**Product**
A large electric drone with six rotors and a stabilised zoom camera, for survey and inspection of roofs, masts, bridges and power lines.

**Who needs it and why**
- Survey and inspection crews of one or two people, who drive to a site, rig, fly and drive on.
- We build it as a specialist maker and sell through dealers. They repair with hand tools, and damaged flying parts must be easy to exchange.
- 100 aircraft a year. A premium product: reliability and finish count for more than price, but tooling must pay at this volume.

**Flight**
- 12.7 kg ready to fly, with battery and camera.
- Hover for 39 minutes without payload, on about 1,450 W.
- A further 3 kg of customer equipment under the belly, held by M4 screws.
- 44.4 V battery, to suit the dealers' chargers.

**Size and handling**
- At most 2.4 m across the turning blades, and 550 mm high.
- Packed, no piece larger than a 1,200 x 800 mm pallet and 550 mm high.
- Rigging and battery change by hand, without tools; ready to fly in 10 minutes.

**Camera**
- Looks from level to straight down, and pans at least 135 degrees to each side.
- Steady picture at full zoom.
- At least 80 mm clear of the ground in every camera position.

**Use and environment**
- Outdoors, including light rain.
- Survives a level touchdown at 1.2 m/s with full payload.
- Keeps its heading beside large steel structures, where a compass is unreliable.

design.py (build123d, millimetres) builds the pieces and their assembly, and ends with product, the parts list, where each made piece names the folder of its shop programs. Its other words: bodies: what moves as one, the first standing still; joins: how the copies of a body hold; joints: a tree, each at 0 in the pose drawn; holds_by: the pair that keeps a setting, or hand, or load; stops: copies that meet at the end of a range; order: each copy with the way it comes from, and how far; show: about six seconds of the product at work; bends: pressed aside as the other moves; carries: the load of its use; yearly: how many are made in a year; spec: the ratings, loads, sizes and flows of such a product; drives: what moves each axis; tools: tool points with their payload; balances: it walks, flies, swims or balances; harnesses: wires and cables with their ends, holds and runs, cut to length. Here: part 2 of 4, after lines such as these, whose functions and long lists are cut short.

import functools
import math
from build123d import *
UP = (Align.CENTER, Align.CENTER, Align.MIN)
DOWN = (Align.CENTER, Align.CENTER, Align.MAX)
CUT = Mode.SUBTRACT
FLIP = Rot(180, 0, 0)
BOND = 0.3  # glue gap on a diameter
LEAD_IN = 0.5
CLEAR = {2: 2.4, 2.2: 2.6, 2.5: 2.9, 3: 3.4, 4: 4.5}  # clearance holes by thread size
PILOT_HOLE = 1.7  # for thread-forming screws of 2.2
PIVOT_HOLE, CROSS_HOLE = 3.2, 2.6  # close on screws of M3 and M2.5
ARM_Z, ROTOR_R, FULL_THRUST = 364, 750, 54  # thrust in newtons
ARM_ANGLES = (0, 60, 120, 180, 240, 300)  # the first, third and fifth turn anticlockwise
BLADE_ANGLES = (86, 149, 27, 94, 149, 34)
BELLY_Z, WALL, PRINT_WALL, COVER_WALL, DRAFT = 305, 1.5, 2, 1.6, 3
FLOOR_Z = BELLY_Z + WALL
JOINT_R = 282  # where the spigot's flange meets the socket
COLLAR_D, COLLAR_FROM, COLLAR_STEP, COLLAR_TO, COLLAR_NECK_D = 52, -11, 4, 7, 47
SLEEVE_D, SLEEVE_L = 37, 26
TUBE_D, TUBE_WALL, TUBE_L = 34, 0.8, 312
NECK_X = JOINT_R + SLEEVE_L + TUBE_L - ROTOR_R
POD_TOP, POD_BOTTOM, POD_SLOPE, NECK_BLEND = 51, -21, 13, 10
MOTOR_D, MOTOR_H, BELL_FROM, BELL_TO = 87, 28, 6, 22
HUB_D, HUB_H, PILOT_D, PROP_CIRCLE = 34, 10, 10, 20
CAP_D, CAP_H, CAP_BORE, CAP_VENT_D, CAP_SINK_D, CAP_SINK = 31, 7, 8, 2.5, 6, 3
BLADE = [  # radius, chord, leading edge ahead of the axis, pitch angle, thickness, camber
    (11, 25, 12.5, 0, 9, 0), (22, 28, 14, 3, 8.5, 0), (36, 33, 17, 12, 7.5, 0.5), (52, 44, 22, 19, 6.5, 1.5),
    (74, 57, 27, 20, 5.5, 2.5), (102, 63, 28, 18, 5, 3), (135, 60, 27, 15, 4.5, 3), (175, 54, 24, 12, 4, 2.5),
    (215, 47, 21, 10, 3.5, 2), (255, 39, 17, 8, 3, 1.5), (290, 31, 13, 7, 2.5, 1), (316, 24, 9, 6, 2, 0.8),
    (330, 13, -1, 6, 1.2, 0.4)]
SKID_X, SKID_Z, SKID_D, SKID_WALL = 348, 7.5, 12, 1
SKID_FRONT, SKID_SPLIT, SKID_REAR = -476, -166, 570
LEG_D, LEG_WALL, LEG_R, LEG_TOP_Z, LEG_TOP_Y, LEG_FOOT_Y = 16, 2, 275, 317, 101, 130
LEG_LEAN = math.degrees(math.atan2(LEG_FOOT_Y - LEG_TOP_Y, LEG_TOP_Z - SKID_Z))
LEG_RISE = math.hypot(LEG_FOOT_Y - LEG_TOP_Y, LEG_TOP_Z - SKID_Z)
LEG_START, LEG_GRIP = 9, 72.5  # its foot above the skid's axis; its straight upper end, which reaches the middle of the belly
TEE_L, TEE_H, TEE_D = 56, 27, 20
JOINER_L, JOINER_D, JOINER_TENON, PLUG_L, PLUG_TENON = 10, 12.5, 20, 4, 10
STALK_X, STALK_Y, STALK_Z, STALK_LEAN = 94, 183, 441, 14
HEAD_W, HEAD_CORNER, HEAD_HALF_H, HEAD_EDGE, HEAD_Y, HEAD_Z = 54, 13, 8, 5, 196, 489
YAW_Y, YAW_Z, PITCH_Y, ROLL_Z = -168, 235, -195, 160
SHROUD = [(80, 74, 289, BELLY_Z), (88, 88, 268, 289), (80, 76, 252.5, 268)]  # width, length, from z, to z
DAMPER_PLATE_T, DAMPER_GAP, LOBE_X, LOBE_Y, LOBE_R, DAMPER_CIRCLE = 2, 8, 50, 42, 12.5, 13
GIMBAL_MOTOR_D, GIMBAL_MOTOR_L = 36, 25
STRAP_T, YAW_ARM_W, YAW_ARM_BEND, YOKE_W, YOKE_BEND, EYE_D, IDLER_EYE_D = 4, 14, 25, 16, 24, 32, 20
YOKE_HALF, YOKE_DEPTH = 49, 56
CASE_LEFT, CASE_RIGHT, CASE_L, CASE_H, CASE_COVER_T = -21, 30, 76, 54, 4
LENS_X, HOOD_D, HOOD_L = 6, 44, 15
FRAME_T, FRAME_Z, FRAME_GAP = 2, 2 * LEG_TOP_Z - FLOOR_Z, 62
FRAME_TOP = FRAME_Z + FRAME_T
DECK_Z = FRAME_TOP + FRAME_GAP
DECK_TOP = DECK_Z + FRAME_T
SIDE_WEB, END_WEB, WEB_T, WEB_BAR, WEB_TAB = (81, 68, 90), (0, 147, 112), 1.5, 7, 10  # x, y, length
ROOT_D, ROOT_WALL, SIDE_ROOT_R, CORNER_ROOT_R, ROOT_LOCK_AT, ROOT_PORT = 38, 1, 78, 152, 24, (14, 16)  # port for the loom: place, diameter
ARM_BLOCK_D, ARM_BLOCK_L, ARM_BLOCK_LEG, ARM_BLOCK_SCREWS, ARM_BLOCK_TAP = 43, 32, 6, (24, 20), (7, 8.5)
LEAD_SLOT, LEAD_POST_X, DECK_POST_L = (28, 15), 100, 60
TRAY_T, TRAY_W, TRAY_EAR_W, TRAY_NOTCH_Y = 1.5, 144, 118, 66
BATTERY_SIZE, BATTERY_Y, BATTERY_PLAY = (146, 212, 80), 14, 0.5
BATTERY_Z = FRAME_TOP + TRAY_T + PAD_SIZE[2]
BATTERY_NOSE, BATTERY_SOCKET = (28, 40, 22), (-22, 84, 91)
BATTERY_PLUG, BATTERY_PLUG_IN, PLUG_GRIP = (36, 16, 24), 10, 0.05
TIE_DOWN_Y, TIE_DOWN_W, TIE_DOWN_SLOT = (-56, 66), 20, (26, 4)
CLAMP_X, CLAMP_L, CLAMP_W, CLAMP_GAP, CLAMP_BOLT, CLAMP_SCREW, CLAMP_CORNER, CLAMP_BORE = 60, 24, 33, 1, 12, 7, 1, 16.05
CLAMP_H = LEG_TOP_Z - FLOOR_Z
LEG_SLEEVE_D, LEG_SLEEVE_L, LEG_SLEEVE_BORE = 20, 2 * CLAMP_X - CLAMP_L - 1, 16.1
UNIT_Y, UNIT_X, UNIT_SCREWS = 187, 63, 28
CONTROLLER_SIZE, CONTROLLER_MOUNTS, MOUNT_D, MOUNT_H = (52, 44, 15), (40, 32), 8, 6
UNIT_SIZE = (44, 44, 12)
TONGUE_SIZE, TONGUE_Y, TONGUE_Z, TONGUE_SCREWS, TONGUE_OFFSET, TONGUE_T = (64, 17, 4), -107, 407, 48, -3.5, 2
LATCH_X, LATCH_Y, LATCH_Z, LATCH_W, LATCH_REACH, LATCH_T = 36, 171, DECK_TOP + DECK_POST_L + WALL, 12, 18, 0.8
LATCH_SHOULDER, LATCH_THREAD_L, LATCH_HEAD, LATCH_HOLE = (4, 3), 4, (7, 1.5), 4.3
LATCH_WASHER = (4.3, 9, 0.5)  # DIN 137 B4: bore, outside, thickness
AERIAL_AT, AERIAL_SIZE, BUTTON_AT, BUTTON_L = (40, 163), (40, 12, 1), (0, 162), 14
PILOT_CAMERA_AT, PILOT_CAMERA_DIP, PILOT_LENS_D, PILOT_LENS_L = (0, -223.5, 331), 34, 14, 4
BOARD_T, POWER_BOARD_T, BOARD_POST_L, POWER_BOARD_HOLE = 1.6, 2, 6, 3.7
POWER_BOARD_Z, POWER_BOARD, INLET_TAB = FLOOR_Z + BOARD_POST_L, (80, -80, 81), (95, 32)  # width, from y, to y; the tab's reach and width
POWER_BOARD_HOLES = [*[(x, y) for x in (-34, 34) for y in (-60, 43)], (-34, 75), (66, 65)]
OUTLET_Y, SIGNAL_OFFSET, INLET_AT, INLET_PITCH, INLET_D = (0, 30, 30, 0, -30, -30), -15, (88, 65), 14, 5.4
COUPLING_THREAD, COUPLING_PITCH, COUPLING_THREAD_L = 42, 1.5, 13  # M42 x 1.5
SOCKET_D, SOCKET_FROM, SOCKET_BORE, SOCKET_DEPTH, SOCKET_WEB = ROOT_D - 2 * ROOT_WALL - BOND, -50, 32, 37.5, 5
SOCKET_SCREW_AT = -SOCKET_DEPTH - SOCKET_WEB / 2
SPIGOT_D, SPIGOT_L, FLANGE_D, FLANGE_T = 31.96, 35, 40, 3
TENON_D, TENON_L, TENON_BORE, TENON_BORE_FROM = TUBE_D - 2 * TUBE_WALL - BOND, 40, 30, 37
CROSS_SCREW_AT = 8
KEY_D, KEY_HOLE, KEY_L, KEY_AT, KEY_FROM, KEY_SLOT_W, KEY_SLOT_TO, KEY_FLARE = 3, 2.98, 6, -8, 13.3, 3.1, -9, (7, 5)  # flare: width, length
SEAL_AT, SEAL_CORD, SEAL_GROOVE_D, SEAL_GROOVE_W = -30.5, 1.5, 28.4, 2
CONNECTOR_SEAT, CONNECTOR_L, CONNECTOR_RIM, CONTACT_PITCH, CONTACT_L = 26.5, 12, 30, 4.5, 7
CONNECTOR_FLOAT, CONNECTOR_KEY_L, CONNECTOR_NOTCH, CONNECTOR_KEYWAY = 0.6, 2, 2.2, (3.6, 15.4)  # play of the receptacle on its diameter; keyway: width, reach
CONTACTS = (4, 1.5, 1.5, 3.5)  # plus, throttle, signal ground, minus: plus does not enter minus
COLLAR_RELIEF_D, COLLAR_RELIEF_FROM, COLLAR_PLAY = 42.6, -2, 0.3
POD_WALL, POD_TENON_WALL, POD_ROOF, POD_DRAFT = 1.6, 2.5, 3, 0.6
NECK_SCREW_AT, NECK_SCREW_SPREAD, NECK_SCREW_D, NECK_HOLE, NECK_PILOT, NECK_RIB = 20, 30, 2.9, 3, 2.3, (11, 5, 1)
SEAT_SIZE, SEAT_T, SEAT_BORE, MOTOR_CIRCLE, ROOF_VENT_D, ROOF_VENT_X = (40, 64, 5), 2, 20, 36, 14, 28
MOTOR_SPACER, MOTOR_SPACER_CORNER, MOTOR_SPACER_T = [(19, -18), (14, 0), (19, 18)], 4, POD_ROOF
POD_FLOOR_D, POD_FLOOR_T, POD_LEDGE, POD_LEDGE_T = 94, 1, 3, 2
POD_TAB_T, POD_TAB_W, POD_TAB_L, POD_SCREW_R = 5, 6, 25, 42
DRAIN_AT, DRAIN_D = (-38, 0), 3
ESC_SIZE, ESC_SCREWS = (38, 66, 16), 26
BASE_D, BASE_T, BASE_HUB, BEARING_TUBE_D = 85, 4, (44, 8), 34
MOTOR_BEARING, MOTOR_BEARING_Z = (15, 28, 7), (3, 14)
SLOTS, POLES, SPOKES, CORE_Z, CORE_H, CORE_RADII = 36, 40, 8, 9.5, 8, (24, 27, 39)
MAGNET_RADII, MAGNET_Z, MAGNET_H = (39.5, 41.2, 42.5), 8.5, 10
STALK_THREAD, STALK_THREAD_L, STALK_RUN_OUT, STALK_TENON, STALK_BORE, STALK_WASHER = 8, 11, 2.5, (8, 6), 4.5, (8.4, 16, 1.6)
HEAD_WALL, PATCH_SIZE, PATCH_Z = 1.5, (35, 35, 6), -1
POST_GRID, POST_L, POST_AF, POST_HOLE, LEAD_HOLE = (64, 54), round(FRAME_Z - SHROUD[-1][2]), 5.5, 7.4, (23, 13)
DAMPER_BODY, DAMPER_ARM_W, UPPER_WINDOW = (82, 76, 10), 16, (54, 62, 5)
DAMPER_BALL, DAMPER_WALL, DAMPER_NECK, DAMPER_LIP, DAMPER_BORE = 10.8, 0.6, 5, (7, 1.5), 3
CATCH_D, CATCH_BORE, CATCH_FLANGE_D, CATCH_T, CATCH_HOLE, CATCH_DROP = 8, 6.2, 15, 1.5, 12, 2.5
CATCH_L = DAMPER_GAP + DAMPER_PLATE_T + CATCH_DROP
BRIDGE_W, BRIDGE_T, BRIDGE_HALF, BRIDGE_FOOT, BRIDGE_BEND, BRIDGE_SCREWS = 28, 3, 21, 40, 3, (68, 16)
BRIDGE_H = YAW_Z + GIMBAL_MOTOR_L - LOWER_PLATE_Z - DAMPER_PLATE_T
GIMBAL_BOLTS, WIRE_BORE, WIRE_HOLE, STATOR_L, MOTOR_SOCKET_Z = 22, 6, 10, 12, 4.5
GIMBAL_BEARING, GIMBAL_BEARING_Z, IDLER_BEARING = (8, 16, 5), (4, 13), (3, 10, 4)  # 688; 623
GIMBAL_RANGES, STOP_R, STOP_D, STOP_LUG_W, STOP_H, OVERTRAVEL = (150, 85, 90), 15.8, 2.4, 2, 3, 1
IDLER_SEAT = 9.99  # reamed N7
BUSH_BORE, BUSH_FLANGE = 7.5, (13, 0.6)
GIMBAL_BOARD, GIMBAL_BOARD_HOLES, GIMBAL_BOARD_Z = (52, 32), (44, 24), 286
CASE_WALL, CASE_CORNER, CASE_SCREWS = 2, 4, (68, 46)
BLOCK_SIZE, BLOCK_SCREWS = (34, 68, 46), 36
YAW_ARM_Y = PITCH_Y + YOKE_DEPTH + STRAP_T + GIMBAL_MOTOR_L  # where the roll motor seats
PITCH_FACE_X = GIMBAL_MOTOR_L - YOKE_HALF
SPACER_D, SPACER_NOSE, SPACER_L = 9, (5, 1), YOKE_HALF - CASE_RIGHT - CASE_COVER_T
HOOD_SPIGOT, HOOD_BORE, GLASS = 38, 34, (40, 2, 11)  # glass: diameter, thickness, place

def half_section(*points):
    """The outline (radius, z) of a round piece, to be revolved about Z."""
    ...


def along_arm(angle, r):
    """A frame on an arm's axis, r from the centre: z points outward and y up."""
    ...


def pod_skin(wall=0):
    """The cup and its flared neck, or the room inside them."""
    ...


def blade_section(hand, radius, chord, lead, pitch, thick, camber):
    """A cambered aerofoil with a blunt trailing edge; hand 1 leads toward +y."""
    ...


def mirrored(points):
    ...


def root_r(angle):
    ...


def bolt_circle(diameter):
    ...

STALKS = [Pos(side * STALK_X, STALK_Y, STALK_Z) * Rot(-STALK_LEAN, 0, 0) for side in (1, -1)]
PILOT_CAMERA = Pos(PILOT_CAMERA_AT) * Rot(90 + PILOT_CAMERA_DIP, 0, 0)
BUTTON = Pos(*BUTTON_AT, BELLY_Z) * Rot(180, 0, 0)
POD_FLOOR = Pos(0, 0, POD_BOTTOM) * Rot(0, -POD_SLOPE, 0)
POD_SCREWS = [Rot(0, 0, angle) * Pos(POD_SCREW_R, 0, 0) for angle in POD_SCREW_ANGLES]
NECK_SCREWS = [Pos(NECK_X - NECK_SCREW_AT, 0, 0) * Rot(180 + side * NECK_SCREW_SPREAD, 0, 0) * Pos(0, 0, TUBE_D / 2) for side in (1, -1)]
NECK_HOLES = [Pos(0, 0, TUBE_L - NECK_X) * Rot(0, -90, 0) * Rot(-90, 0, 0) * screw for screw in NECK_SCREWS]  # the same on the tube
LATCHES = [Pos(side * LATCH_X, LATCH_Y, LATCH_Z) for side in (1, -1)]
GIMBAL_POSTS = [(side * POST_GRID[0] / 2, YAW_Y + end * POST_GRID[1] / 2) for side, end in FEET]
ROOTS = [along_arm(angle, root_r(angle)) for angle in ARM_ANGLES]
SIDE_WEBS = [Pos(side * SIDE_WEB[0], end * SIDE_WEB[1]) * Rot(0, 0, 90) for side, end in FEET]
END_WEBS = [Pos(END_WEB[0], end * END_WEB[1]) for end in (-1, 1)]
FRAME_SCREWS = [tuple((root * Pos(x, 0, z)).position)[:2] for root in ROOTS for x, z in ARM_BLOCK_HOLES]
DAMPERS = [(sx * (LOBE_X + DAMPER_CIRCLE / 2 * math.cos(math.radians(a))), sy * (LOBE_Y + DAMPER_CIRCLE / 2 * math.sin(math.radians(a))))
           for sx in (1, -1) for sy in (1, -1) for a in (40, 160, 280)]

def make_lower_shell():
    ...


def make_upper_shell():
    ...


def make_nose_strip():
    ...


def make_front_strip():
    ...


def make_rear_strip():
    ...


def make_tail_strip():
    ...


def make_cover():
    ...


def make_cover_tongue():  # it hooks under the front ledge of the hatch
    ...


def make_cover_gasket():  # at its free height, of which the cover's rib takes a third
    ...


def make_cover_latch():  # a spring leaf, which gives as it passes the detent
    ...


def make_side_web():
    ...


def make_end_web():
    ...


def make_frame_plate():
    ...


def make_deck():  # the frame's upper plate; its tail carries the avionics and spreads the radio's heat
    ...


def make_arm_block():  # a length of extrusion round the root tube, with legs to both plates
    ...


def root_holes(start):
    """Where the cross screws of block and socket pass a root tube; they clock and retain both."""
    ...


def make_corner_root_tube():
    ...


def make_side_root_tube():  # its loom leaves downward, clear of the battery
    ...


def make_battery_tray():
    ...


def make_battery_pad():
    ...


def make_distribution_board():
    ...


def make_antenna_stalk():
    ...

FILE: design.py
def make_collar():
    lip_r = (SLEEVE_D + COLLAR_PLAY) / 2
    with BuildPart() as collar:
        revolve(half_section(
            (COUPLING_THREAD / 2 + LEAD_IN, COLLAR_FROM), (COLLAR_D / 2 - 1, COLLAR_FROM), (COLLAR_D / 2, COLLAR_FROM + 1),
            (COLLAR_D / 2, COLLAR_STEP - 1), (COLLAR_D / 2 - 1, COLLAR_STEP), (COLLAR_NECK_D / 2, COLLAR_STEP),
            (COLLAR_NECK_D / 2, COLLAR_TO - 1), (COLLAR_NECK_D / 2 - 1, COLLAR_TO), (lip_r, COLLAR_TO),
            (lip_r, FLANGE_T + LEAD_IN), (lip_r + LEAD_IN, FLANGE_T),
            (COLLAR_RELIEF_D / 2, FLANGE_T), (COLLAR_RELIEF_D / 2, COLLAR_RELIEF_FROM), (COUPLING_THREAD / 2, COLLAR_RELIEF_FROM),
            (COUPLING_THREAD / 2, COLLAR_FROM + LEAD_IN)), Axis.Z)
    return collar.part


def tube(diameter, wall, length):
    with BuildPart() as stock:
        with BuildSketch():
            Circle(diameter / 2)
            Circle(diameter / 2 - wall, mode=CUT)
        extrude(amount=length)
    return stock.part


def make_arm_tube():
    with BuildPart() as arm:
        add(tube(TUBE_D, TUBE_WALL, TUBE_L))
        with Locations(Pos(0, 0, CROSS_SCREW_AT) * Rot(0, 90, 0)):
            Cylinder(CROSS_HOLE / 2, 2 * TUBE_D, mode=CUT)
        with Locations(*NECK_HOLES):  # a screw from below clocks and retains each half of the pod
            Cylinder(NECK_HOLE / 2, 2 * TUBE_WALL, align=DOWN, mode=CUT)
    return arm.part


def butterfly(play=0):
    with BuildSketch() as key:
        Polygon(*mirrored(MOTOR_SPACER), align=None)
        fillet(key.vertices(), MOTOR_SPACER_CORNER)
        if play:
            offset(amount=play / 2)
    return key.sketch


@functools.cache
def pod_forms():
    """The left half of a pod: its outer body, the room in it, the openings in its roof, and the rebate for the floor."""
    floor, bore, inward = Plane(POD_FLOOR), TENON_D / 2 - POD_TENON_WALL, Pos(NECK_X, 0, 0) * Rot(0, -90, -90)
    with BuildPart() as outer:
        add(pod_skin())
        split(bisect_by=floor)
        tenon = half_section((0, -1), (TENON_D / 2, -1), (TENON_D / 2, TENON_L - 1), (TENON_D / 2 - BOND, TENON_L), (0, TENON_L + 0.5))
        add(inward * revolve(tenon, Axis.Z, mode=Mode.PRIVATE))
        split(bisect_by=Plane.ZX)
    ledge, tab_top = (Plane(POD_FLOOR * Pos(0, 0, POD_FLOOR_T + thick - 0.5) * Rot(POD_DRAFT, 0, 0)) for thick in (POD_LEDGE_T, POD_TAB_T))
    with BuildPart() as tabs:  # for the floor's screws
        with BuildSketch(floor.offset(POD_FLOOR_T)):
            with Locations(*[screw.position for screw in POD_SCREWS[:3]]):
                Circle(POD_TAB_W / 2)
                Polygon(*mirrored([(POD_TAB_W / 2, 0), (POD_TAB_W / 2 + 0.5, POD_TAB_L)]), align=None)
        extrude(amount=2 * POD_TAB_T, dir=(0, 0, 1))
        split(bisect_by=tab_top, keep=Keep.BOTTOM)
    with BuildPart() as room:
        add(pod_skin(POD_WALL))
        split(bisect_by=ledge)
        add(tabs.part, mode=CUT)
        split(bisect_by=Plane(Pos(0, SEAT_SIZE[1] / 2, POD_TOP - POD_ROOF) * Rot(-POD_DRAFT, 0, 0)), keep=Keep.BOTTOM)
        split(bisect_by=Plane(Pos(NECK_X + 4, 0, 0) * Rot(0, 0, -5) * Rot(0, 90, 0)))
        add(inward * revolve(half_section((0, -8), (bore, -8), (bore, TENON_L + 4), (0, TENON_L + 6)), Axis.Z, mode=Mode.PRIVATE))
        with BuildSketch(Plane.ZX), Locations((-bore, NECK_X - NECK_SCREW_AT)):  # rib for the neck screw
            RectangleRounded(*NECK_RIB)
        extrude(amount=bore, taper=-2 * POD_DRAFT, mode=CUT)
        split(bisect_by=Plane.ZX)
    with BuildPart() as openings:  # for the motor's spacer, its leads and air
        with BuildSketch(Plane.XY.offset(POD_TOP)):
            add(butterfly(BOND))
            with GridLocations(2 * ROOF_VENT_X, 0, 2, 1):
                Circle(ROOF_VENT_D / 2)
        extrude(amount=-MOTOR_SPACER_T)
    with BuildPart() as rebate:
        with BuildSketch(floor):
            Circle(POD_FLOOR_D / 2 - POD_LEDGE)
        extrude(amount=POD_FLOOR_T + POD_TAB_T, dir=(0, 0, 1))
        add(tabs.part, mode=CUT)
        with BuildSketch(floor):
            Circle(POD_FLOOR_D / 2 + BOND)
        extrude(amount=POD_FLOOR_T / floor.z_dir.Z, dir=(0, 0, 1))
    return outer.part, room.part, openings.part, rebate.part


def make_pod_left():
    outer, *hollows = pod_forms()
    with BuildPart() as pod:
        add(outer)
        for hollow in hollows:
            add(hollow, mode=CUT)
        with Locations(NECK_SCREWS[0]):
            Cylinder(NECK_PILOT / 2, NECK_RIB[0], align=DOWN, mode=CUT)
        with Locations(POD_FLOOR), Locations(*POD_SCREWS[:3]):
            Cylinder(PILOT_HOLE / 2, POD_FLOOR_T + POD_TAB_T + 0.5, align=UP, mode=CUT)
    return pod.part


def make_pod_right():
    with BuildPart() as pod:
        mirror(make_pod_left(), about=Plane.XZ)
    return pod.part


def motor_foot():
    """The bore for a rotor motor's shaft, and its four screw holes."""
    with BuildSketch() as holes:
        Circle(SEAT_BORE / 2)
        with bolt_circle(MOTOR_CIRCLE):
            Circle(CLEAR[4] / 2)
    return holes.sketch


def make_motor_seat():  # its two ends hold the pod's roof against the motor's base
    with BuildPart() as seat:
        with BuildSketch():
            RectangleRounded(*SEAT_SIZE)
            add(motor_foot(), mode=CUT)
        extrude(amount=SEAT_T)
    return seat.part


def make_motor_spacer():  # a butterfly key in the roof: it ties the halves, centres the motor and takes its torque
    with BuildPart() as spacer:
        with BuildSketch():
            add(butterfly())
            add(motor_foot(), mode=CUT)
        extrude(amount=MOTOR_SPACER_T)
    return spacer.part


def make_pod_floor():  # it spreads the speed controller's heat
    with BuildPart() as floor:
        with BuildSketch():
            Circle(POD_FLOOR_D / 2)
            with Locations(*POD_SCREWS):
                Circle(CLEAR[2.2] / 2, mode=CUT)
            with GridLocations(0, ESC_SCREWS, 1, 2):
                Circle(CLEAR[3] / 2, mode=CUT)
            with Locations(DRAIN_AT):
                Circle(DRAIN_D / 2, mode=CUT)
        extrude(amount=POD_FLOOR_T)
    return floor.part


def make_propeller_cap():
    with BuildPart() as cap:
        Cylinder(CAP_D / 2, CAP_H, align=UP)
        chamfer(cap.edges().sort_by(Axis.Z)[-1], 2 * LEAD_IN)
        with Locations((0, 0, CAP_H)):
            Hole(CAP_BORE / 2)
            with bolt_circle(PROP_CIRCLE):
                CounterBoreHole(CLEAR[3] / 2, CAP_SINK_D / 2, CAP_SINK)
            with PolarLocations(PROP_CIRCLE / 2, 4):
                Hole(CAP_VENT_D / 2)
    return cap.part


# ---------------------------------------------------------------- landing gear

def make_leg():
    with BuildPart() as leg:
        with BuildLine(Plane.XZ):
            FilletPolyline((0, LEG_START), (0, LEG_RISE), (-LEG_R - LEG_GRIP, LEG_RISE), radius=LEG_R)
        with BuildSketch(Plane.XY.offset(LEG_START)):
            Circle(LEG_D / 2)
            Circle(LEG_D / 2 - LEG_WALL, mode=CUT)
        sweep()
    return leg.part


def make_leg_clamp():  # a slit belly socket, with the leg along Z
    with BuildPart() as clamp:
        with BuildSketch():
            RectangleRounded(CLAMP_W, 2 * CLAMP_H, CLAMP_CORNER)
            Circle(CLAMP_BORE / 2, mode=CUT)
        extrude(amount=CLAMP_L / 2, both=True)
        chamfer([e for e in clamp.edges() if e.is_closed], LEAD_IN)
        Box(CLAMP_W, CLAMP_GAP, CLAMP_L, align=(Align.MIN, Align.CENTER, Align.CENTER), mode=CUT)
        with Locations(Rot(-90, 0, 0)):
            with GridLocations(2 * CLAMP_BOLT, 0, 2, 1):  # pinch bolt and rail bolt: clear above, M4 below
                Cylinder(4 / 2, 2 * CLAMP_H, mode=CUT)
                Cylinder(CLEAR[4] / 2, CLAMP_H, align=UP, mode=CUT)
            with Locations((-CLAMP_BOLT, 0)), GridLocations(0, 2 * CLAMP_SCREW, 1, 2):  # frame and tray: M4 from above
                Cylinder(3.3 / 2, 2 * CLAMP_H, mode=CUT)
                Cylinder(4 / 2, CLAMP_H, align=UP, mode=CUT)
    return clamp.part


def make_leg_sleeve():  # a left and a right leg meet in it, so that their landing moments cancel
    with BuildPart() as sleeve:
        add(ring(LEG_SLEEVE_BORE, LEG_SLEEVE_D, LEG_SLEEVE_L))
        chamfer(sleeve.edges().filter_by(GeomType.CIRCLE).group_by(SortBy.RADIUS)[0], LEAD_IN)
    return sleeve.part


def make_tee():
    branch = Plane(Rot(LEG_LEAN, 0, 0))
    with BuildPart() as tee:
        sleeve = half_section((0, -TEE_L / 2), (SKID_Z - 0.4, -TEE_L / 2), (SKID_Z, 8 - TEE_L / 2), (SKID_Z, TEE_L / 2 - 8), (SKID_Z - 0.4, TEE_L / 2), (0, TEE_L / 2))
        add(Rot(90, 0, 0) * revolve(sleeve, Axis.Z, mode=Mode.PRIVATE))
        for z, wide, long in ((1, 6.8, 19), (LEG_START, TEE_D / 2 - 0.5, 15.5), (18, TEE_D / 2, 12.5), (TEE_H, TEE_D / 2 - 0.3, TEE_D / 2 + 0.5)):
            with BuildSketch(branch.offset(z)):
                Ellipse(long, wide, rotation=90)
        loft()
        Cylinder((SKID_D + BOND) / 2, TEE_L, rotation=(90, 0, 0), mode=CUT)
        with Locations(branch.offset(TEE_H)):
            CounterSinkHole((LEG_D + BOND) / 2, (LEG_D + BOND) / 2 + LEAD_IN, TEE_H - LEG_START, 90)
    return tee.part


def make_skid():
    return tube(SKID_D, SKID_WALL, SKID_REAR - PLUG_L - SKID_SPLIT - JOINER_L / 2)


def make_skid_tip():
    return tube(SKID_D, SKID_WALL, SKID_SPLIT - JOINER_L / 2 - SKID_FRONT - PLUG_L)


def make_skid_joiner():
    tenon_r, band = (SKID_D - BOND) / 2 - SKID_WALL, JOINER_L / 2
    side = [(0, band + JOINER_TENON), (tenon_r - LEAD_IN, band + JOINER_TENON), (tenon_r, band + JOINER_TENON - LEAD_IN),
            (tenon_r, band), (JOINER_D / 2, band), (JOINER_D / 2, 1), (JOINER_D / 2 - 0.5, 1)]
    with BuildPart() as joiner:
        revolve(half_section(*side, *[(r, -z) for r, z in side[::-1]]), Axis.Z)
    return joiner.part


def make_skid_plug():
    tenon_r = (SKID_D - BOND) / 2 - SKID_WALL
    with BuildPart() as plug:
        revolve(half_section((0, -PLUG_TENON), (tenon_r - LEAD_IN, -PLUG_TENON), (tenon_r, LEAD_IN - PLUG_TENON), (tenon_r, 0),
                             (SKID_D / 2, 0), (SKID_D / 2, PLUG_L), (0, PLUG_L)), Axis.Z)
        fillet(plug.edges().sort_by(Axis.Z)[-1], PLUG_L / 2)
    return plug.part


# ---------------------------------------------------------------- gimbal

def make_gimbal_shroud():
    foot = SHROUD[-1][2]
    with BuildPart() as shroud:
        for wide, long, low, high in SHROUD:
            with BuildSketch(Plane.XY.offset(low - foot)):
                RectangleRounded(wide, long, 7)
            extrude(amount=high - low)
        for (wide, long, low, high), (below, above) in zip(SHROUD, ((-PRINT_WALL, -PRINT_WALL), (PRINT_WALL, -PRINT_WALL), (0, PRINT_WALL))):
            with BuildSketch(Plane.XY.offset(low + below - foot)):
                RectangleRounded(wide - 2 * PRINT_WALL, long - 2 * PRINT_WALL, 7 - PRINT_WALL)
            extrude(amount=high + above - low - below, mode=CUT)
        with Locations((0, 0, GIMBAL_BOARD_Z - foot)), GridLocations(*GIMBAL_BOARD_HOLES, 2, 2):
            Cylinder(2.8, BELLY_Z - GIMBAL_BOARD_Z, align=UP)
            Cylinder(PILOT_HOLE / 2, 8, align=UP, mode=CUT)
        with Locations((0, 0, BELLY_Z - foot)):
            with GridLocations(*POST_GRID, 2, 2):
                Cylinder(POST_HOLE / 2, PRINT_WALL, align=DOWN, mode=CUT)
            with Locations((0, LEAD_HOLE[0])):
                Cylinder(LEAD_HOLE[1] / 2, PRINT_WALL, align=DOWN, mode=CUT)
    return shroud.part


def make_gimbal_board():
    with BuildPart() as board:
        with BuildSketch():
            Rectangle(*GIMBAL_BOARD)
            with GridLocations(*GIMBAL_BOARD_HOLES, 2, 2):
                Circle(2.7 / 2, mode=CUT)
        extrude(amount=BOARD_T)
    return board.part


def damper_plan():
    """Both damper plates: a body, and four lobes that take three dampers each."""
    with BuildSketch() as plan:
        RectangleRounded(*DAMPER_BODY)
        for side in (1, -1):
            Rectangle(2 * math.hypot(LOBE_X, LOBE_Y), DAMPER_ARM_W, rotation=side * math.degrees(math.atan2(LOBE_Y, LOBE_X)))
        with GridLocations(2 * LOBE_X, 2 * LOBE_Y, 2, 2):
            Circle(LOBE_R)
        with Locations(*DAMPERS):
            Circle(DAMPER_NECK / 2, mode=CUT)
    return plan.sketch


def make_upper_damper_plate():
    with BuildPart() as plate:
        extrude(damper_plan(), DAMPER_PLATE_T)
        with BuildSketch():
            RectangleRounded(*UPPER_WINDOW)
            with GridLocations(*POST_GRID, 2, 2):
                Circle(CLEAR[3] / 2)
        extrude(amount=DAMPER_PLATE_T, mode=CUT)
    return plate.part


def make_lower_damper_plate():
    with BuildPart() as plate:
        extrude(damper_plan(), DAMPER_PLATE_T)
        with BuildSketch():
            Circle(GIMBAL_MOTOR_D / 2 + 1.5)
            with GridLocations(*POST_GRID, 2, 2):  # clear round the catch cups
                Circle(CATCH_HOLE / 2)
            with GridLocations(*BRIDGE_SCREWS, 2, 2):
                Circle(CLEAR[3] / 2)
        extrude(amount=DAMPER_PLATE_T, mode=CUT)
    return plate.part


def make_catch_cup():  # its flange hangs clear under the lower plate, and catches the gimbal before the dampers unbutton
    with BuildPart() as cup:
        revolve(half_section((CLEAR[3] / 2, 0), (CATCH_D / 2, 0), (CATCH_D / 2, CATCH_L), (CATCH_FLANGE_D / 2, CATCH_L), (CATCH_FLANGE_D / 2, CATCH_L + CATCH_T),
                             (CATCH_BORE / 2, CATCH_L + CATCH_T), (CATCH_BORE / 2, CATCH_T), (CLEAR[3] / 2, CATCH_T)), Axis.Z)
    return cup.part


def motor_holes(plane, wires):
    """Four M2.5 clearance holes for a gimbal motor, and on its rotor side the way for the wires."""
    with BuildSketch(plane) as holes:
        with bolt_circle(GIMBAL_BOLTS):
            Circle(CLEAR[2.5] / 2)
        if wires:
            Circle(WIRE_HOLE / 2)
    return holes.sketch


def bent_strip(plane, middle, bend, thickness):
    """The edge view of a strip that is bent along its middle line with one inside radius."""
    with BuildSketch(plane) as strip:
        with BuildLine():
            FilletPolyline(*middle, radius=bend + thickness / 2)
        trace(line_width=thickness)
    return strip.sketch


def make_yaw_bridge():
    t = BRIDGE_T
    middle = mirrored([(BRIDGE_FOOT, t / 2), (BRIDGE_HALF + t / 2, t / 2), (BRIDGE_HALF + t / 2, BRIDGE_H + t / 2)])
    with BuildPart() as bridge:
        extrude(bent_strip(Plane.XZ, middle, BRIDGE_BEND, t), BRIDGE_W / 2, both=True)
        extrude(motor_holes(Plane.XY.offset(BRIDGE_H), False), t, mode=CUT)
        with GridLocations(*BRIDGE_SCREWS, 2, 2):
            Cylinder(3 / 2, t, align=UP, mode=CUT)
    return bridge.part


def make_yaw_arm():
    reach, drop = YAW_ARM_Y - YAW_Y, ROLL_Z - YAW_Z
    eyes = [(Plane.XY.offset(-STRAP_T), True), (Plane((0, reach, drop), x_dir=(1, 0, 0), z_dir=(0, 1, 0)), False)]
    middle = [(0, -STRAP_T / 2), (reach + STRAP_T / 2, -STRAP_T / 2), (reach + STRAP_T / 2, drop)]
    with BuildPart() as arm:
        extrude(bent_strip(Plane.YZ, middle, YAW_ARM_BEND, STRAP_T), YAW_ARM_W / 2, both=True)
        for plane, wires in eyes:
            with BuildSketch(plane):
                Circle(EYE_D / 2)
            extrude(amount=STRAP_T)
            extrude(motor_holes(plane, wires), STRAP_T, mode=CUT)
    return arm.part


def make_yoke():
    back = Plane((0, YOKE_DEPTH, 0), x_dir=(1, 0, 0), z_dir=(0, 1, 0))
    driven, idle = Plane.YZ.offset(-YOKE_HALF - STRAP_T), Plane.YZ.offset(YOKE_HALF)
    middle = mirrored([(YOKE_HALF + STRAP_T / 2, 0), (YOKE_HALF + STRAP_T / 2, YOKE_DEPTH + STRAP_T / 2)])
    with BuildPart() as yoke:
        extrude(bent_strip(Plane.XY, middle, YOKE_BEND, STRAP_T), YOKE_W / 2, both=True)
        for plane, diameter in ((back, EYE_D), (driven, GIMBAL_MOTOR_D), (idle, IDLER_EYE_D)):
            with BuildSketch(plane):
                Circle(diameter / 2)
            extrude(amount=STRAP_T)
        extrude(motor_holes(back, True), STRAP_T, mode=CUT)
        extrude(motor_holes(driven, False), STRAP_T, mode=CUT)
        with Locations(idle.offset(STRAP_T)):
            CounterSinkHole(IDLER_SEAT / 2, IDLER_BEARING[1] / 2 + 0.3, STRAP_T, 90)
    return yoke.part


def make_camera_case():
    with BuildPart() as case:
        with BuildSketch(Plane.YZ.offset(CASE_LEFT)):
            RectangleRounded(CASE_L, CASE_H, CASE_CORNER)
        extrude(amount=CASE_RIGHT - CASE_LEFT)
        fillet(case.edges().group_by(Axis.X)[0], CASE_WALL)
        with BuildSketch(Plane.YZ.offset(PITCH_FACE_X)):
            Circle(GIMBAL_MOTOR_D / 2)
        extrude(amount=CASE_LEFT - PITCH_FACE_X)
        with BuildSketch(Plane.YZ.offset(CASE_LEFT + CASE_WALL)):
            Rectangle(CASE_L - 2 * CASE_WALL, CASE_H - 2 * CASE_WALL)
            with GridLocations(*CASE_SCREWS, 2, 2):
                Circle(3, mode=CUT)
        extrude(amount=CASE_RIGHT - CASE_LEFT, mode=CUT)
        with Locations(Plane.YZ.offset(CASE_RIGHT)), GridLocations(*CASE_SCREWS, 2, 2):
            Cylinder(PILOT_HOLE / 2, 8, align=DOWN, mode=CUT)
        extrude(motor_holes(Plane.YZ.offset(PITCH_FACE_X), True), CASE_LEFT + CASE_WALL - PITCH_FACE_X, mode=CUT)
        with Locations(Pos(LENS_X, -CASE_L / 2, 0) * Rot(-90, 0, 0)):
            Cylinder((HOOD_SPIGOT + BOND) / 2, CASE_WALL, align=UP, mode=CUT)
        with Locations((LENS_X, 0, -CASE_H / 2)), GridLocations(0, BLOCK_SCREWS, 1, 2):
            Cylinder(CLEAR[2.5] / 2, CASE_WALL, align=UP, mode=CUT)
    return case.part


def make_camera_cover():
    with BuildPart() as cover:
        with BuildSketch():
            RectangleRounded(CASE_L, CASE_H, CASE_CORNER)
            Circle(3 / 2, mode=CUT)
            with GridLocations(*CASE_SCREWS, 2, 2):
                Circle(CLEAR[2.2] / 2, mode=CUT)
        extrude(amount=CASE_COVER_T)
    return cover.part


def make_lens_hood():
    seat_r = (GLASS[0] + 2 * BOND) / 2
    with BuildPart() as hood:
        revolve(half_section(
            (HOOD_BORE / 2, -CASE_WALL), (HOOD_SPIGOT / 2 - LEAD_IN, -CASE_WALL), (HOOD_SPIGOT / 2, LEAD_IN - CASE_WALL),
            (HOOD_SPIGOT / 2, 0), (HOOD_D / 2, 0), (HOOD_D / 2, HOOD_L - LEAD_IN), (HOOD_D / 2 - LEAD_IN, HOOD_L),
            (seat_r, HOOD_L), (seat_r, GLASS[2]), (HOOD_BORE / 2, GLASS[2])), Axis.Z)
    return hood.part


def make_pivot_spacer():
    nose_r, shoulder = SPACER_NOSE[0] / 2, SPACER_L - SPACER_NOSE[1]
    with BuildPart() as spacer:
        revolve(half_section((PIVOT_HOLE / 2, 0), (SPACER_D / 2, 0), (SPACER_D / 2, shoulder - 2), (nose_r, shoulder), (nose_r, SPACER_L), (PIVOT_HOLE / 2, SPACER_L)), Axis.Z)
    return spacer.part


# ---------------------------------------------------------------- bought units

def propeller(hand):
    with BuildPart() as prop:
        Cylinder(HUB_D / 2, HUB_H, align=UP, rotation=(0, 0, 90))
        blade = loft([blade_section(hand, *row) for row in BLADE], mode=Mode.PRIVATE)
        with PolarLocations(0, 2):
            add(blade)
        Hole(PILOT_D / 2 + 0.05)
        with bolt_circle(PROP_CIRCLE):
            Hole(CLEAR[3] / 2)
    return prop.part


def make_propeller_ccw():
    return propeller(1)


def make_propeller_cw():
    return propeller(-1)


def make_motor_stator():
    yoke_in, yoke_out, tip = CORE_RADII
    with BuildPart() as stator:
        with BuildSketch():
            Circle(BASE_D / 2)
            with PolarLocations(32, 4, 45):
                SlotOverall(26, 12, rotation=90, mode=CUT)
        extrude(amount=BASE_T)
        with PolarLocations(BASE_D / 2, 4, 45), Locations((0, 0, BASE_T / 2)):
            Box(16, 22, BASE_T, align=UP, mode=CUT)
        Cylinder(BASE_HUB[0] / 2, BASE_HUB[1], align=UP)
        Cylinder(BEARING_TUBE_D / 2, MOTOR_BEARING_Z[1] + MOTOR_BEARING[2], align=UP)
        with BuildSketch(Plane.XY.offset(CORE_Z)):
            Circle(yoke_out)
            Circle(yoke_in, mode=CUT)
            with PolarLocations(20, 6):
                Rectangle(10, 3)
            with PolarLocations((yoke_in + tip) / 2 + 0.5, SLOTS):
                Rectangle(tip - yoke_in - 1, 2.2)
        extrude(amount=CORE_H)
        Hole(MOTOR_BEARING[1] / 2 - 1.5)
        Cylinder(MOTOR_BEARING[1] / 2, MOTOR_BEARING_Z[0] + MOTOR_BEARING[2], align=UP, mode=CUT)
        with Locations((0, 0, MOTOR_BEARING_Z[1])):
            Cylinder(MOTOR_BEARING[1] / 2, MOTOR_BEARING[2], align=UP, mode=CUT)
        with bolt_circle(MOTOR_CIRCLE):
            Cylinder(4 / 2, 7, align=UP, mode=CUT)
    return stator.part


def make_motor_winding():
    _, root, tip = CORE_RADII
    with BuildPart() as coil:
        with BuildSketch(Plane.YZ.offset(root + 0.5)):
            Rectangle(4.4, CORE_H + 3)
            Rectangle(2.2, CORE_H, mode=CUT)
        extrude(amount=tip - root - 2)
    with BuildPart() as winding:
        with Locations((0, 0, CORE_Z - 2)):
            add(tube(2 * root + 4, 2, 1))
        with Locations((0, 0, CORE_Z + CORE_H / 2)), PolarLocations(0, SLOTS):
            add(coil.part)
    return winding.part


def make_motor_bell():
    shaft_r, rim, hub_r = MOTOR_BEARING[0] / 2, MOTOR_D / 2, HUB_D / 2
    clip, shoulder = MOTOR_BEARING_Z[0], MOTOR_BEARING_Z[1] + MOTOR_BEARING[2]
    with BuildPart() as bell:
        revolve(half_section(
            (5.5, 0.7), (shaft_r, 0.7), (shaft_r, clip - 1), (shaft_r - 0.35, clip - 1), (shaft_r - 0.35, clip), (shaft_r, clip),
            (shaft_r, shoulder), (9, shoulder), (9, BELL_TO), (14, BELL_TO), (hub_r, MOTOR_H - 3), (MAGNET_RADII[2], BELL_TO - 2.2),
            (MAGNET_RADII[2], BELL_FROM), (rim, BELL_FROM), (rim, BELL_TO), (rim - 1, BELL_TO + 1), (rim - 3, BELL_TO + 1), (hub_r, MOTOR_H),
            (PILOT_D / 2, MOTOR_H), (PILOT_D / 2, MOTOR_H + 4), (PILOT_D / 2 - LEAD_IN, MOTOR_H + 4 + LEAD_IN), (3, MOTOR_H + 4 + LEAD_IN),
            (3, BELL_TO), (5.5, BELL_TO - 2)), Axis.Z)
        with BuildSketch(Plane.XY.offset(BELL_TO - 3)) as vents:
            Circle(rim - 4)
            Circle(hub_r + 2, mode=CUT)
            with PolarLocations(rim / 2, SPOKES, 180 / SPOKES):
                Rectangle(rim, 4.5, mode=CUT)
            fillet(vents.vertices(), 2.5)
        extrude(amount=10, mode=CUT)
        with Locations((0, 0, MOTOR_H)), bolt_circle(PROP_CIRCLE):
            Cylinder(3 / 2, MOTOR_H - shoulder, align=DOWN, mode=CUT)
    return bell.part

def make_motor_magnets():
    face, back, outside = MAGNET_RADII
    with BuildPart() as magnets:
        with BuildSketch(Plane.XY.offset(MAGNET_Z)):
            Circle(outside)
            Circle(back, mode=CUT)
            with PolarLocations(face + 1, POLES):
                Rectangle(2, 5)
        extrude(amount=MAGNET_H)
    return magnets.part


def ring(bore, outside, width):
    return tube(outside, (outside - bore) / 2, width)


def make_motor_bearing():
    return ring(*MOTOR_BEARING)


def make_motor_circlip():  # DIN 471, 15 x 1
    with BuildPart() as clip:
        add(ring(MOTOR_BEARING[0] - 0.7, 19, 1))
        with Locations((8, 0)):
            Box(6, 2, 2, mode=CUT)
    return clip.part


def tapped_case(size, grid, counts, sockets=()):
    """A cased electronic unit with M3 threads from below and pockets for its plugs."""
    with BuildPart() as case:
        Box(*size, align=UP)
        fillet(case.edges().filter_by(Axis.Z), 3)
        chamfer(case.edges().group_by(Axis.Z)[-1], 1)
        with GridLocations(*grid, *counts):
            Cylinder(3 / 2, 6, align=UP, mode=CUT)
        for at, out, pins in sockets:
            with Locations(Plane(at, x_dir=(1, 0, 0), z_dir=out)):
                Box(1.25 * pins + 1.7, 4.6, 3.2, align=DOWN, mode=CUT)
    return case.part


FORWARD, UPWARD = (0, -1, 0), (0, 0, 1)
CONTROLLER_SOCKETS = {  # JST GH: place, way out, pins
    "power": ((-16, -CONTROLLER_SIZE[1] / 2, 9), FORWARD, 6), "throttle": ((-3, -CONTROLLER_SIZE[1] / 2, 9), FORWARD, 9),
    "backup": ((9, -CONTROLLER_SIZE[1] / 2, 9), FORWARD, 4), "arming": ((18, -CONTROLLER_SIZE[1] / 2, 9), FORWARD, 2),
    "gnss": ((-16, 0, CONTROLLER_SIZE[2]), UPWARD, 4), "radio": ((16, 0, CONTROLLER_SIZE[2]), UPWARD, 3)}
RECEIVER_SOCKETS = {"data": ((10, 0, UNIT_SIZE[2]), UPWARD, 4)}
RADIO_SOCKETS = {"data": ((-10, 0, UNIT_SIZE[2]), UPWARD, 3), "feed": ((-13, -UNIT_SIZE[1] / 2, 7), FORWARD, 5)}


def make_speed_controller():
    return tapped_case(ESC_SIZE, (0, ESC_SCREWS), (1, 2))


def make_flight_controller():
    return tapped_case(CONTROLLER_SIZE, CONTROLLER_MOUNTS, (2, 2), CONTROLLER_SOCKETS.values())


def make_satellite_receiver():
    return tapped_case(UNIT_SIZE, (0, UNIT_SCREWS), (1, 2), RECEIVER_SOCKETS.values())


def make_radio():
    return tapped_case(UNIT_SIZE, (0, UNIT_SCREWS), (1, 2), RADIO_SOCKETS.values())


def make_controller_mount():
    with BuildPart() as mount:
        Cylinder(MOUNT_D / 2, MOUNT_H, align=UP)
        Cylinder(3 / 2, MOUNT_H + 5, align=UP)
        Cylinder(3 / 2, 4.8, align=UP, mode=CUT)
    return mount.part


CONTACT_PLACES = [((k - 1.5) * CONTACT_PITCH, diameter / 2) for k, diameter in enumerate(CONTACTS)]


def connector_body(play):
    """One half of the four-pole connector in the coupling: its face is z = 0, its body and its key lie behind."""
    with BuildPart() as half:
        Cylinder(CONNECTOR_RIM / 2, 1, align=DOWN)
        Cylinder((CONNECTOR_SEAT - play) / 2, CONNECTOR_L, align=DOWN)
        with BuildSketch(Plane.YZ):
            with Locations((0, -1)):
                SlotOverall(2 * CONNECTOR_KEY_L, KEY_D, rotation=90)
            Rectangle(2 * KEY_D, 2 * KEY_D, align=(Align.CENTER, Align.MIN), mode=CUT)
        extrude(amount=CONNECTOR_RIM / 2 - 0.2)
    return half.part


def make_arm_plug():
    with BuildPart() as plug:
        add(connector_body(BOND))
        for x, r in CONTACT_PLACES:
            with Locations((x, 0)):
                Cylinder(r, CONTACT_L, align=UP)
        chamfer(plug.edges().group_by(Axis.Z)[-1], LEAD_IN)
    return plug.part


def make_arm_receptacle():  # it floats on the tips of the socket's two cross screws
    with BuildPart() as receptacle:
        add(connector_body(CONNECTOR_FLOAT))
        for x, r in CONTACT_PLACES:
            with Locations((x, 0)):
                CounterSinkHole(r, r + LEAD_IN, CONTACT_L, 90)
        with Locations(*[Pos(0, 0, SOCKET_SCREW_AT + SOCKET_DEPTH - 1) * Rot(turn, 0, 0) * Pos(0, 0, 10) for turn in (90, -90)]):
            Cylinder((2.5 + CONNECTOR_FLOAT) / 2, 5, align=UP, mode=CUT)
    return receptacle.part


def make_battery():
    with BuildPart() as pack:
        Box(*BATTERY_SIZE, align=UP)
        fillet(pack.edges().filter_by(Axis.Y), 4)
        with Locations(BATTERY_SOCKET):
            Box(*BATTERY_NOSE, align=(Align.MAX, Align.CENTER, Align.CENTER))
            Box(2 * BATTERY_PLUG_IN, BATTERY_PLUG[0] - 2, BATTERY_PLUG[1] - 2, mode=CUT)
    return pack.part


def make_battery_plug():
    with BuildPart() as plug:
        Box(*BATTERY_PLUG, align=UP)
        fillet(plug.edges().filter_by(Axis.Z), 3)
        Box(BATTERY_PLUG[0] - 2 + PLUG_GRIP, BATTERY_PLUG[1] - 2 + PLUG_GRIP, BATTERY_PLUG_IN, align=DOWN)
    return plug.part


def make_battery_strap():
    wide, high = BATTERY_SIZE[0], BATTERY_Z + BATTERY_SIZE[2] - FRAME_Z
    with BuildPart() as strap:
        for grow, mode in ((1, Mode.ADD), (0, CUT)):
            with BuildSketch(Plane.XZ) as loop:
                with Locations((0, high / 2)):
                    Rectangle(wide + 2 * grow, high + 2 * grow)
                fillet(loop.vertices().group_by(Axis.Y)[-1], 4 + grow)
            extrude(amount=TIE_DOWN_W / 2, both=True, mode=mode)
    return strap.part


def make_patch_antenna():
    with BuildPart() as patch:
        Box(*PATCH_SIZE[:2], 2, align=UP)
        Box(25, 25, PATCH_SIZE[2], align=UP)
    return patch.part


def make_radio_aerial():  # it radiates through the plastic floor
    with BuildPart() as aerial:
        Box(*AERIAL_SIZE, align=UP)
    return aerial.part


def make_arming_button():
    with BuildPart() as button:
        revolve(half_section((0, -BUTTON_L), (4, -BUTTON_L), (4, 0), (6, 0), (6, 1), (5, 2), (3, 2), (3, 3.5), (0, 3.5)), Axis.Z)
    return button.part


def make_pilot_camera():
    with BuildPart() as camera:
        Cylinder(PILOT_LENS_D / 2, PILOT_LENS_L, align=DOWN)
        Cone(3.5, 5.5, 1, align=DOWN, mode=CUT)
        with Locations((0, 0, -PILOT_LENS_L)):
            Box(19, 19, 12, align=DOWN)
    return camera.part


def standoff(length):  # hexagon, M3 male-female
    with BuildPart() as post:
        with BuildSketch():
            RegularPolygon(POST_AF / 2, 6, major_radius=False)
        extrude(amount=length)
        Cylinder(3 / 2, length + 5, align=UP)
        Cylinder(3 / 2, min(8, length - 1.5), align=UP, mode=CUT)
    return post.part


def make_damper():  # a thin hollow ball
    gap, neck, lip = DAMPER_GAP / 2, DAMPER_GAP / 2 + DAMPER_PLATE_T, DAMPER_LIP[0] / 2
    end = [(lip, gap), (DAMPER_NECK / 2, gap), (DAMPER_NECK / 2, neck), (lip, neck), (lip - 0.7, neck + DAMPER_LIP[1]), (DAMPER_BORE / 2, neck + DAMPER_LIP[1]),
           (DAMPER_BORE / 2, gap - DAMPER_WALL), (lip - DAMPER_WALL / 3, gap - DAMPER_WALL)]
    with BuildPart() as damper:
        with BuildSketch(Plane.XZ):
            with BuildLine():
                for way in (1, -1):
                    Polyline(*[(r, way * z) for r, z in end])
                for (r, z), belly in ((end[0], DAMPER_BALL / 2), (end[-1], DAMPER_BALL / 2 - DAMPER_WALL)):
                    ThreePointArc((r, -z), (belly, 0), (r, z))
            make_face()
        revolve(axis=Axis.Z)
    return damper.part


def make_wire_bush():
    with BuildPart() as bush:
        Cylinder((WIRE_HOLE - BOND) / 2, STRAP_T, align=UP)
        with Locations((0, 0, STRAP_T)):
            Cylinder(BUSH_FLANGE[0] / 2, BUSH_FLANGE[1], align=UP)
        Hole(BUSH_BORE / 2)
        fillet(bush.edges().group_by(Axis.Z)[-1].sort_by(SortBy.RADIUS)[0], 1.5)
    return bush.part


def make_gimbal_stator():
    """Its mounting face is z = 0; the socket looks toward -y."""
    r, seat = GIMBAL_MOTOR_D / 2, GIMBAL_BEARING[1] / 2
    low, high = GIMBAL_BEARING_Z
    with BuildPart() as stator:
        revolve(half_section((0, 0), (r - 0.5, 0), (r, 0.5), (r, STATOR_L), (14, STATOR_L), (14, 19), (seat, 19), (seat, high), (seat - 1, high),
                             (seat - 1, low + GIMBAL_BEARING[2]), (seat, low + GIMBAL_BEARING[2]), (seat, 1.5), (0, 1.5)), Axis.Z)
        with bolt_circle(GIMBAL_BOLTS):
            Cylinder(2.5 / 2, 7, align=UP, mode=CUT)
        with Locations((0, -r, MOTOR_SOCKET_Z)):
            Box(7.4, 5.4, 3.2, mode=CUT)
        with Locations((0, STOP_R - 1, STATOR_L)):  # lug that the rotor's two stops meet
            Box(STOP_LUG_W, 3.6, STOP_H, align=UP)
    return stator.part


def make_gimbal_rotor():
    r, shaft, top = GIMBAL_MOTOR_D / 2, GIMBAL_BEARING[0] / 2, GIMBAL_MOTOR_L
    low, high, track = GIMBAL_BEARING_Z[0], GIMBAL_BEARING_Z[1] + GIMBAL_BEARING[2], STATOR_L + STOP_H + 1
    with BuildPart() as rotor:
        revolve(half_section((WIRE_BORE / 2, low - 1), (shaft + 1, low - 1), (shaft + 1, low), (shaft, low), (shaft, high), (shaft + 1, high),
                             (shaft + 1, 19.5), (14.4, 19.5), (14.4, track), (STOP_R + STOP_D / 2, track), (STOP_R + STOP_D / 2, STATOR_L + 0.7),
                             (r, STATOR_L + 0.7), (r, top - 0.5), (r - 0.5, top), (WIRE_BORE / 2, top)), Axis.Z)
        with Locations((0, 0, top)), bolt_circle(GIMBAL_BOLTS):
            Cylinder(2.5 / 2, 4.8, align=DOWN, mode=CUT)
    return rotor.part


def make_gimbal_stop():  # set in the rotor's track at each end of the range
    with BuildPart() as stop:
        Cylinder(STOP_D / 2, STOP_H, align=UP)
    return stop.part


def make_gimbal_bearing():
    return ring(*GIMBAL_BEARING)


CAMERA_SOCKET = (-14.5, 17, 0)  # JST SH, looking forward


def make_zoom_camera():
    wide, long, high = BLOCK_SIZE
    floor = CASE_WALL - CASE_H / 2
    with BuildPart() as block:
        with Locations((LENS_X, 0, floor)):
            Box(wide, long - 10, high, align=UP)
        with Locations(Pos(LENS_X, 0, 0) * Rot(90, 0, 0)):
            Cylinder(16, long / 2 + 1, align=UP)
            with Locations((0, 0, long / 2 + 1)):
                Cone(10, 14, 2, align=DOWN, mode=CUT)
        with Locations(CAMERA_SOCKET):
            Box(7, 10, 12, align=(Align.CENTER, Align.MIN, Align.CENTER))
            Box(3.2, 5.4, 7.4, mode=CUT)
        with Locations((LENS_X, 0, floor)), GridLocations(0, BLOCK_SCREWS, 1, 2):
            Cylinder(2.5 / 2, 7, align=UP, mode=CUT)
    return block.part


def make_lens_window():
    with BuildPart() as glass:
        Cylinder(GLASS[0] / 2, GLASS[1], align=UP)
    return glass.part


def o_ring(groove):
    with BuildPart() as seal:
        Torus((groove + SEAL_CORD) / 2, SEAL_CORD / 2)  # stretched onto its groove
    return seal.part


def cap_screw(d, length):  # ISO 4762
    head, key = {3: (5.5, 2.5), 4: (7, 3)}[d]
    with BuildPart() as screw:
        Cylinder(head / 2, d, align=UP)
        Cylinder(d / 2, length, align=DOWN)
        with BuildSketch(Plane.XY.offset(d)):
            RegularPolygon(key / 2, 6, major_radius=False)
        extrude(amount=-0.55 * d, mode=CUT)
    return screw.part


def dome_screw(d, length):  # ISO 7380; 2.2 and 2.9 are pan-head screws for plastics
    head, high, key = {2.2: (4.2, 1.8, 1.5), 2.5: (4.7, 1.4, 1.5), 2.9: (5.5, 2.4, 2), 3: (5.7, 1.65, 2), 4: (7.6, 2.2, 2.5)}[d]
    with BuildPart() as screw:
        with BuildSketch(Plane.XZ):
            with BuildLine():
                Polyline((0.65 * key, high), (0, high), (0, -length), (d / 2, -length), (d / 2, 0), (head / 2, 0), (head / 2, 0.25 * high))
                RadiusArc((0.65 * key, high), (head / 2, 0.25 * high), 0.55 * head)
            make_face()
        revolve(axis=Axis.Z)
        with BuildSketch(Plane.XY.offset(high)):
            RegularPolygon(key / 2, 6, major_radius=False)
        extrude(amount=-0.6 * high, mode=CUT)
    return screw.part


def make_shoulder_screw():
    with BuildPart() as screw:
        Cylinder(3 / 2, LATCH_THREAD_L, align=DOWN)
        Cylinder(LATCH_SHOULDER[0] / 2, LATCH_SHOULDER[1], align=UP)
        with Locations((0, 0, LATCH_SHOULDER[1])):
            Cylinder(LATCH_HEAD[0] / 2, LATCH_HEAD[1], align=UP)
        chamfer(screw.edges().sort_by(Axis.Z)[-1], LEAD_IN)
        with BuildSketch(screw.faces().sort_by(Axis.Z)[-1]):
            RegularPolygon(1, 6, major_radius=False)
        extrude(amount=-LATCH_HEAD[1], mode=CUT)
    return screw.part


def make_wave_washer():
    return ring(*LATCH_WASHER)


def make_key_pin():  # ISO 2338
    with BuildPart() as pin:
        Cylinder(KEY_D / 2, KEY_L, align=UP)
        chamfer(pin.edges().filter_by(GeomType.CIRCLE), 0.3)
    return pin.part


def hex_nut(d):  # ISO 4032 M3, ISO 4035 M8
    flats, high = {3: (5.5, 2.4), 8: (13, 4)}[d]
    with BuildPart() as nut:
        with BuildSketch():
            RegularPolygon(flats / 2, 6, major_radius=False)
            Circle(d / 2, mode=CUT)
        extrude(amount=high)
    return nut.part


# ---------------------------------------------------------------- places

JOINTS = [along_arm(angle, JOINT_R) for angle in ARM_ANGLES]
KEYED = [joint * Rot(0, 0, 180 * (k % 2)) for k, joint in enumerate(JOINTS)]  # key up or down by the rotor's hand
RECEPTACLES = [joint * Pos(0, 0, 1 - SOCKET_DEPTH) for joint in KEYED]
PLUGS = [joint * Pos(0, 0, -1 - SPIGOT_L) * FLIP for joint in KEYED]
PODS = [Rot(0, 0, angle) * Pos(ROTOR_R, 0, ARM_Z) for angle in ARM_ANGLES]
MOTORS = [pod * Pos(0, 0, POD_TOP) for pod in PODS]
SEATS = [pod * Pos(0, 0, POD_TOP - POD_ROOF - SEAT_T) for pod in PODS]
BELLS = [motor * Rot(0, 0, blade - angle) for motor, blade, angle in zip(MOTORS, BLADE_ANGLES, ARM_ANGLES)]
ESCS = [pod * POD_FLOOR * Pos(0, 0, POD_FLOOR_T) for pod in PODS]
SKIDS = [Pos(side * SKID_X, 0, SKID_Z) * Rot(-90, 0, 0) for side in (1, -1)]  # z runs aft
HEADS = [Pos(side * STALK_X, HEAD_Y, HEAD_Z) for side in (1, -1)]
DECK_POSTS = [*[Pos(side * LATCH_X, LATCH_Y, DECK_TOP) for side in (1, -1)], Pos(LEAD_POST_X, INLET_AT[1], FRAME_TOP)]  # under the latches, and beside the main lead
WEB_UPRIGHT = Pos(0, WEB_T / 2, FRAME_TOP) * Rot(90, 0, 0)
SEAM_SIDES = [Pos(0, 0, ARM_Z), Pos(0, 0, ARM_Z) * Rot(0, 180, 0)]
CONTROLLER, RECEIVER, RADIO = Pos(0, UNIT_Y, DECK_TOP + MOUNT_H), Pos(-UNIT_X, UNIT_Y, DECK_TOP), Pos(UNIT_X, UNIT_Y, DECK_TOP)
BATTERY = Pos(0, BATTERY_Y, BATTERY_Z)
MAIN_PLUG = BATTERY * Plane(BATTERY_SOCKET, x_dir=(0, 1, 0), z_dir=(1, 0, 0)).location
CAMERA = Pos(0, PITCH_Y, ROLL_Z)
CAMERA_SIDE = CAMERA * Plane.YZ.location
LENS = CAMERA * Pos(LENS_X, -CASE_L / 2, 0) * Rot(90, 0, 0)
GIMBAL_MOTORS = [Pos(0, YAW_Y, YAW_Z + GIMBAL_MOTOR_L) * Rot(0, 180, 0),
                 Plane((0, YAW_ARM_Y, ROLL_Z), x_dir=(-1, 0, 0), z_dir=(0, -1, 0)).location,
                 Plane((-YOKE_HALF, PITCH_Y, ROLL_Z), x_dir=(0, 0, 1), z_dir=(1, 0, 0)).location]
STOP_LEAD = OVERTRAVEL + math.degrees(math.asin((STOP_LUG_W + STOP_D) / 2 / STOP_R))
GIMBAL_STOPS = [motor * Rot(0, 0, side * (limit + STOP_LEAD)) * Pos(0, STOP_R, STATOR_L + 1) for motor, limit in zip(GIMBAL_MOTORS, GIMBAL_RANGES) for side in (1, -1)]


def corners(grid):
    return GridLocations(*grid, 2, 2).local_locations


def four(diameter):
    return bolt_circle(diameter).local_locations


def copies(piece, places):
    return [place * piece for place in places]


def on_each(frames, *offsets):
    return [frame * offset for frame in frames for offset in offsets]


def up(z):
    return Pos(0, 0, z)


def level(places, z, turn=Location()):
    return [Pos(x, y, z) * turn for x, y in places]


def across(hole, radius):
    """The places of two screws that face each other in a cross hole."""
    return [hole * turn * up(radius) for turn in (Location(), FLIP)]


ROOT_SCREWS = [place for root, angle in zip(ROOTS, ARM_ANGLES) for place in across(root * root_holes(root_r(angle))[0], ARM_BLOCK_D / 2)]
SOCKET_SCREWS = [place for root, angle in zip(ROOTS, ARM_ANGLES) for place in across(root * root_holes(root_r(angle))[1], ROOT_D / 2)]


if __name__ == "__main__":
    m3_screw, gimbal_screw, plastic_screw, nut = dome_screw(3, 6), dome_screw(2.5, 8), dome_screw(2.2, 6.5), hex_nut(8)
    assembly = Compound(children=[
        Location() * make_lower_shell(),  # Lower shell-1
        Location() * make_upper_shell(),  # Upper shell-1
        Location() * make_cover(),  # Cover-1
        Pos(0, TONGUE_Y, TONGUE_Z - TONGUE_T) * make_cover_tongue(),  # Cover tongue-1
        *copies(plastic_screw, [Pos(s * TONGUE_SCREWS / 2, TONGUE_Y, TONGUE_Z - TONGUE_T) * FLIP for s in (1, -1)]),  # Tongue screw
        Location() * make_cover_gasket(),  # Cover gasket-1
        *copies(make_cover_latch(), LATCHES),  # Cover latch
        *copies(make_wave_washer(), on_each(LATCHES, up(LATCH_T))),  # Latch wave washer
        *copies(make_shoulder_screw(), on_each(LATCHES, up(-WALL))),  # Latch screw, thread lock
        up(ARM_Z) * make_nose_strip(),  # Nose strip-1
        *copies(make_front_strip(), SEAM_SIDES),  # Front strip
        *copies(make_rear_strip(), SEAM_SIDES),  # Rear strip
        up(ARM_Z) * make_tail_strip(),  # Tail strip-1
        up(FRAME_Z) * make_frame_plate(),  # Frame plate-1
        *copies(make_arm_block(), ROOTS),  # Arm block
        *copies(make_side_web(), on_each(SIDE_WEBS, WEB_UPRIGHT)),  # Side web
        *copies(make_end_web(), on_each(END_WEBS, WEB_UPRIGHT)),  # End web
        *copies(make_side_root_tube(), ROOTS[::3]),  # Side root tube
        *copies(make_corner_root_tube(), ROOTS[1:3] + ROOTS[4:]),  # Corner root tube
        *copies(dome_screw(2.5, 4), ROOT_SCREWS),  # Root screw, thread lock
        *copies(dome_screw(3, 8), level(FRAME_SCREWS, FRAME_Z, FLIP) + level(FRAME_SCREWS, DECK_TOP)),  # Frame screw, thread lock
        up(POWER_BOARD_Z) * make_distribution_board(),  # Distribution board-1
        *copies(standoff(BOARD_POST_L), level(POWER_BOARD_HOLES, FLOOR_Z)),  # Board post
        *copies(dome_screw(3, 5), level(POWER_BOARD_HOLES, BELLY_Z, FLIP)),  # Board screw, thread lock
        *copies(hex_nut(3), level(POWER_BOARD_HOLES, POWER_BOARD_Z + POWER_BOARD_T)),  # Board nut, thread lock
        up(FRAME_TOP) * make_battery_tray(),  # Battery tray-1
        up(FRAME_TOP + TRAY_T) * make_battery_pad(),  # Battery pad-1
        BATTERY * make_battery(),  # Battery-1
        MAIN_PLUG * make_battery_plug(),  # Main plug-1
        *copies(make_battery_strap(), [Pos(0, y, FRAME_Z) for y in TIE_DOWN_Y]),  # Strap
        up(DECK_Z) * make_deck(),  # Deck-1
        *copies(standoff(DECK_POST_L), on_each(DECK_POSTS, up(DECK_POST_L) * FLIP)),  # Deck post
        *copies(hex_nut(3), level(GIMBAL_POSTS, FRAME_TOP) + on_each(DECK_POSTS, up(-FRAME_T) * FLIP)),  # Post nut, thread lock
        CONTROLLER * make_flight_controller(),  # Flight controller-1
        *copies(make_controller_mount(), on_each([Pos(0, UNIT_Y, DECK_TOP)], *corners(CONTROLLER_MOUNTS))),  # Silicone mount
        RECEIVER * make_satellite_receiver(),  # Satellite receiver-1
        RADIO * make_radio(),  # Radio-1
        *copies(m3_screw, on_each([Pos(0, UNIT_Y, DECK_Z) * FLIP], *corners(CONTROLLER_MOUNTS), *corners((2 * UNIT_X, UNIT_SCREWS)))),  # Avionics screw, thread lock
        Pos(*AERIAL_AT, FLOOR_Z) * make_radio_aerial(),  # Radio aerial-1
        BUTTON * make_arming_button(),  # Arming button-1
        PILOT_CAMERA * make_pilot_camera(),  # Pilot camera-1
        *copies(make_antenna_stalk(), STALKS),  # Antenna stalk
        *copies(ring(*STALK_WASHER), on_each(STALKS, up(-WALL) * FLIP)),  # Antenna washer
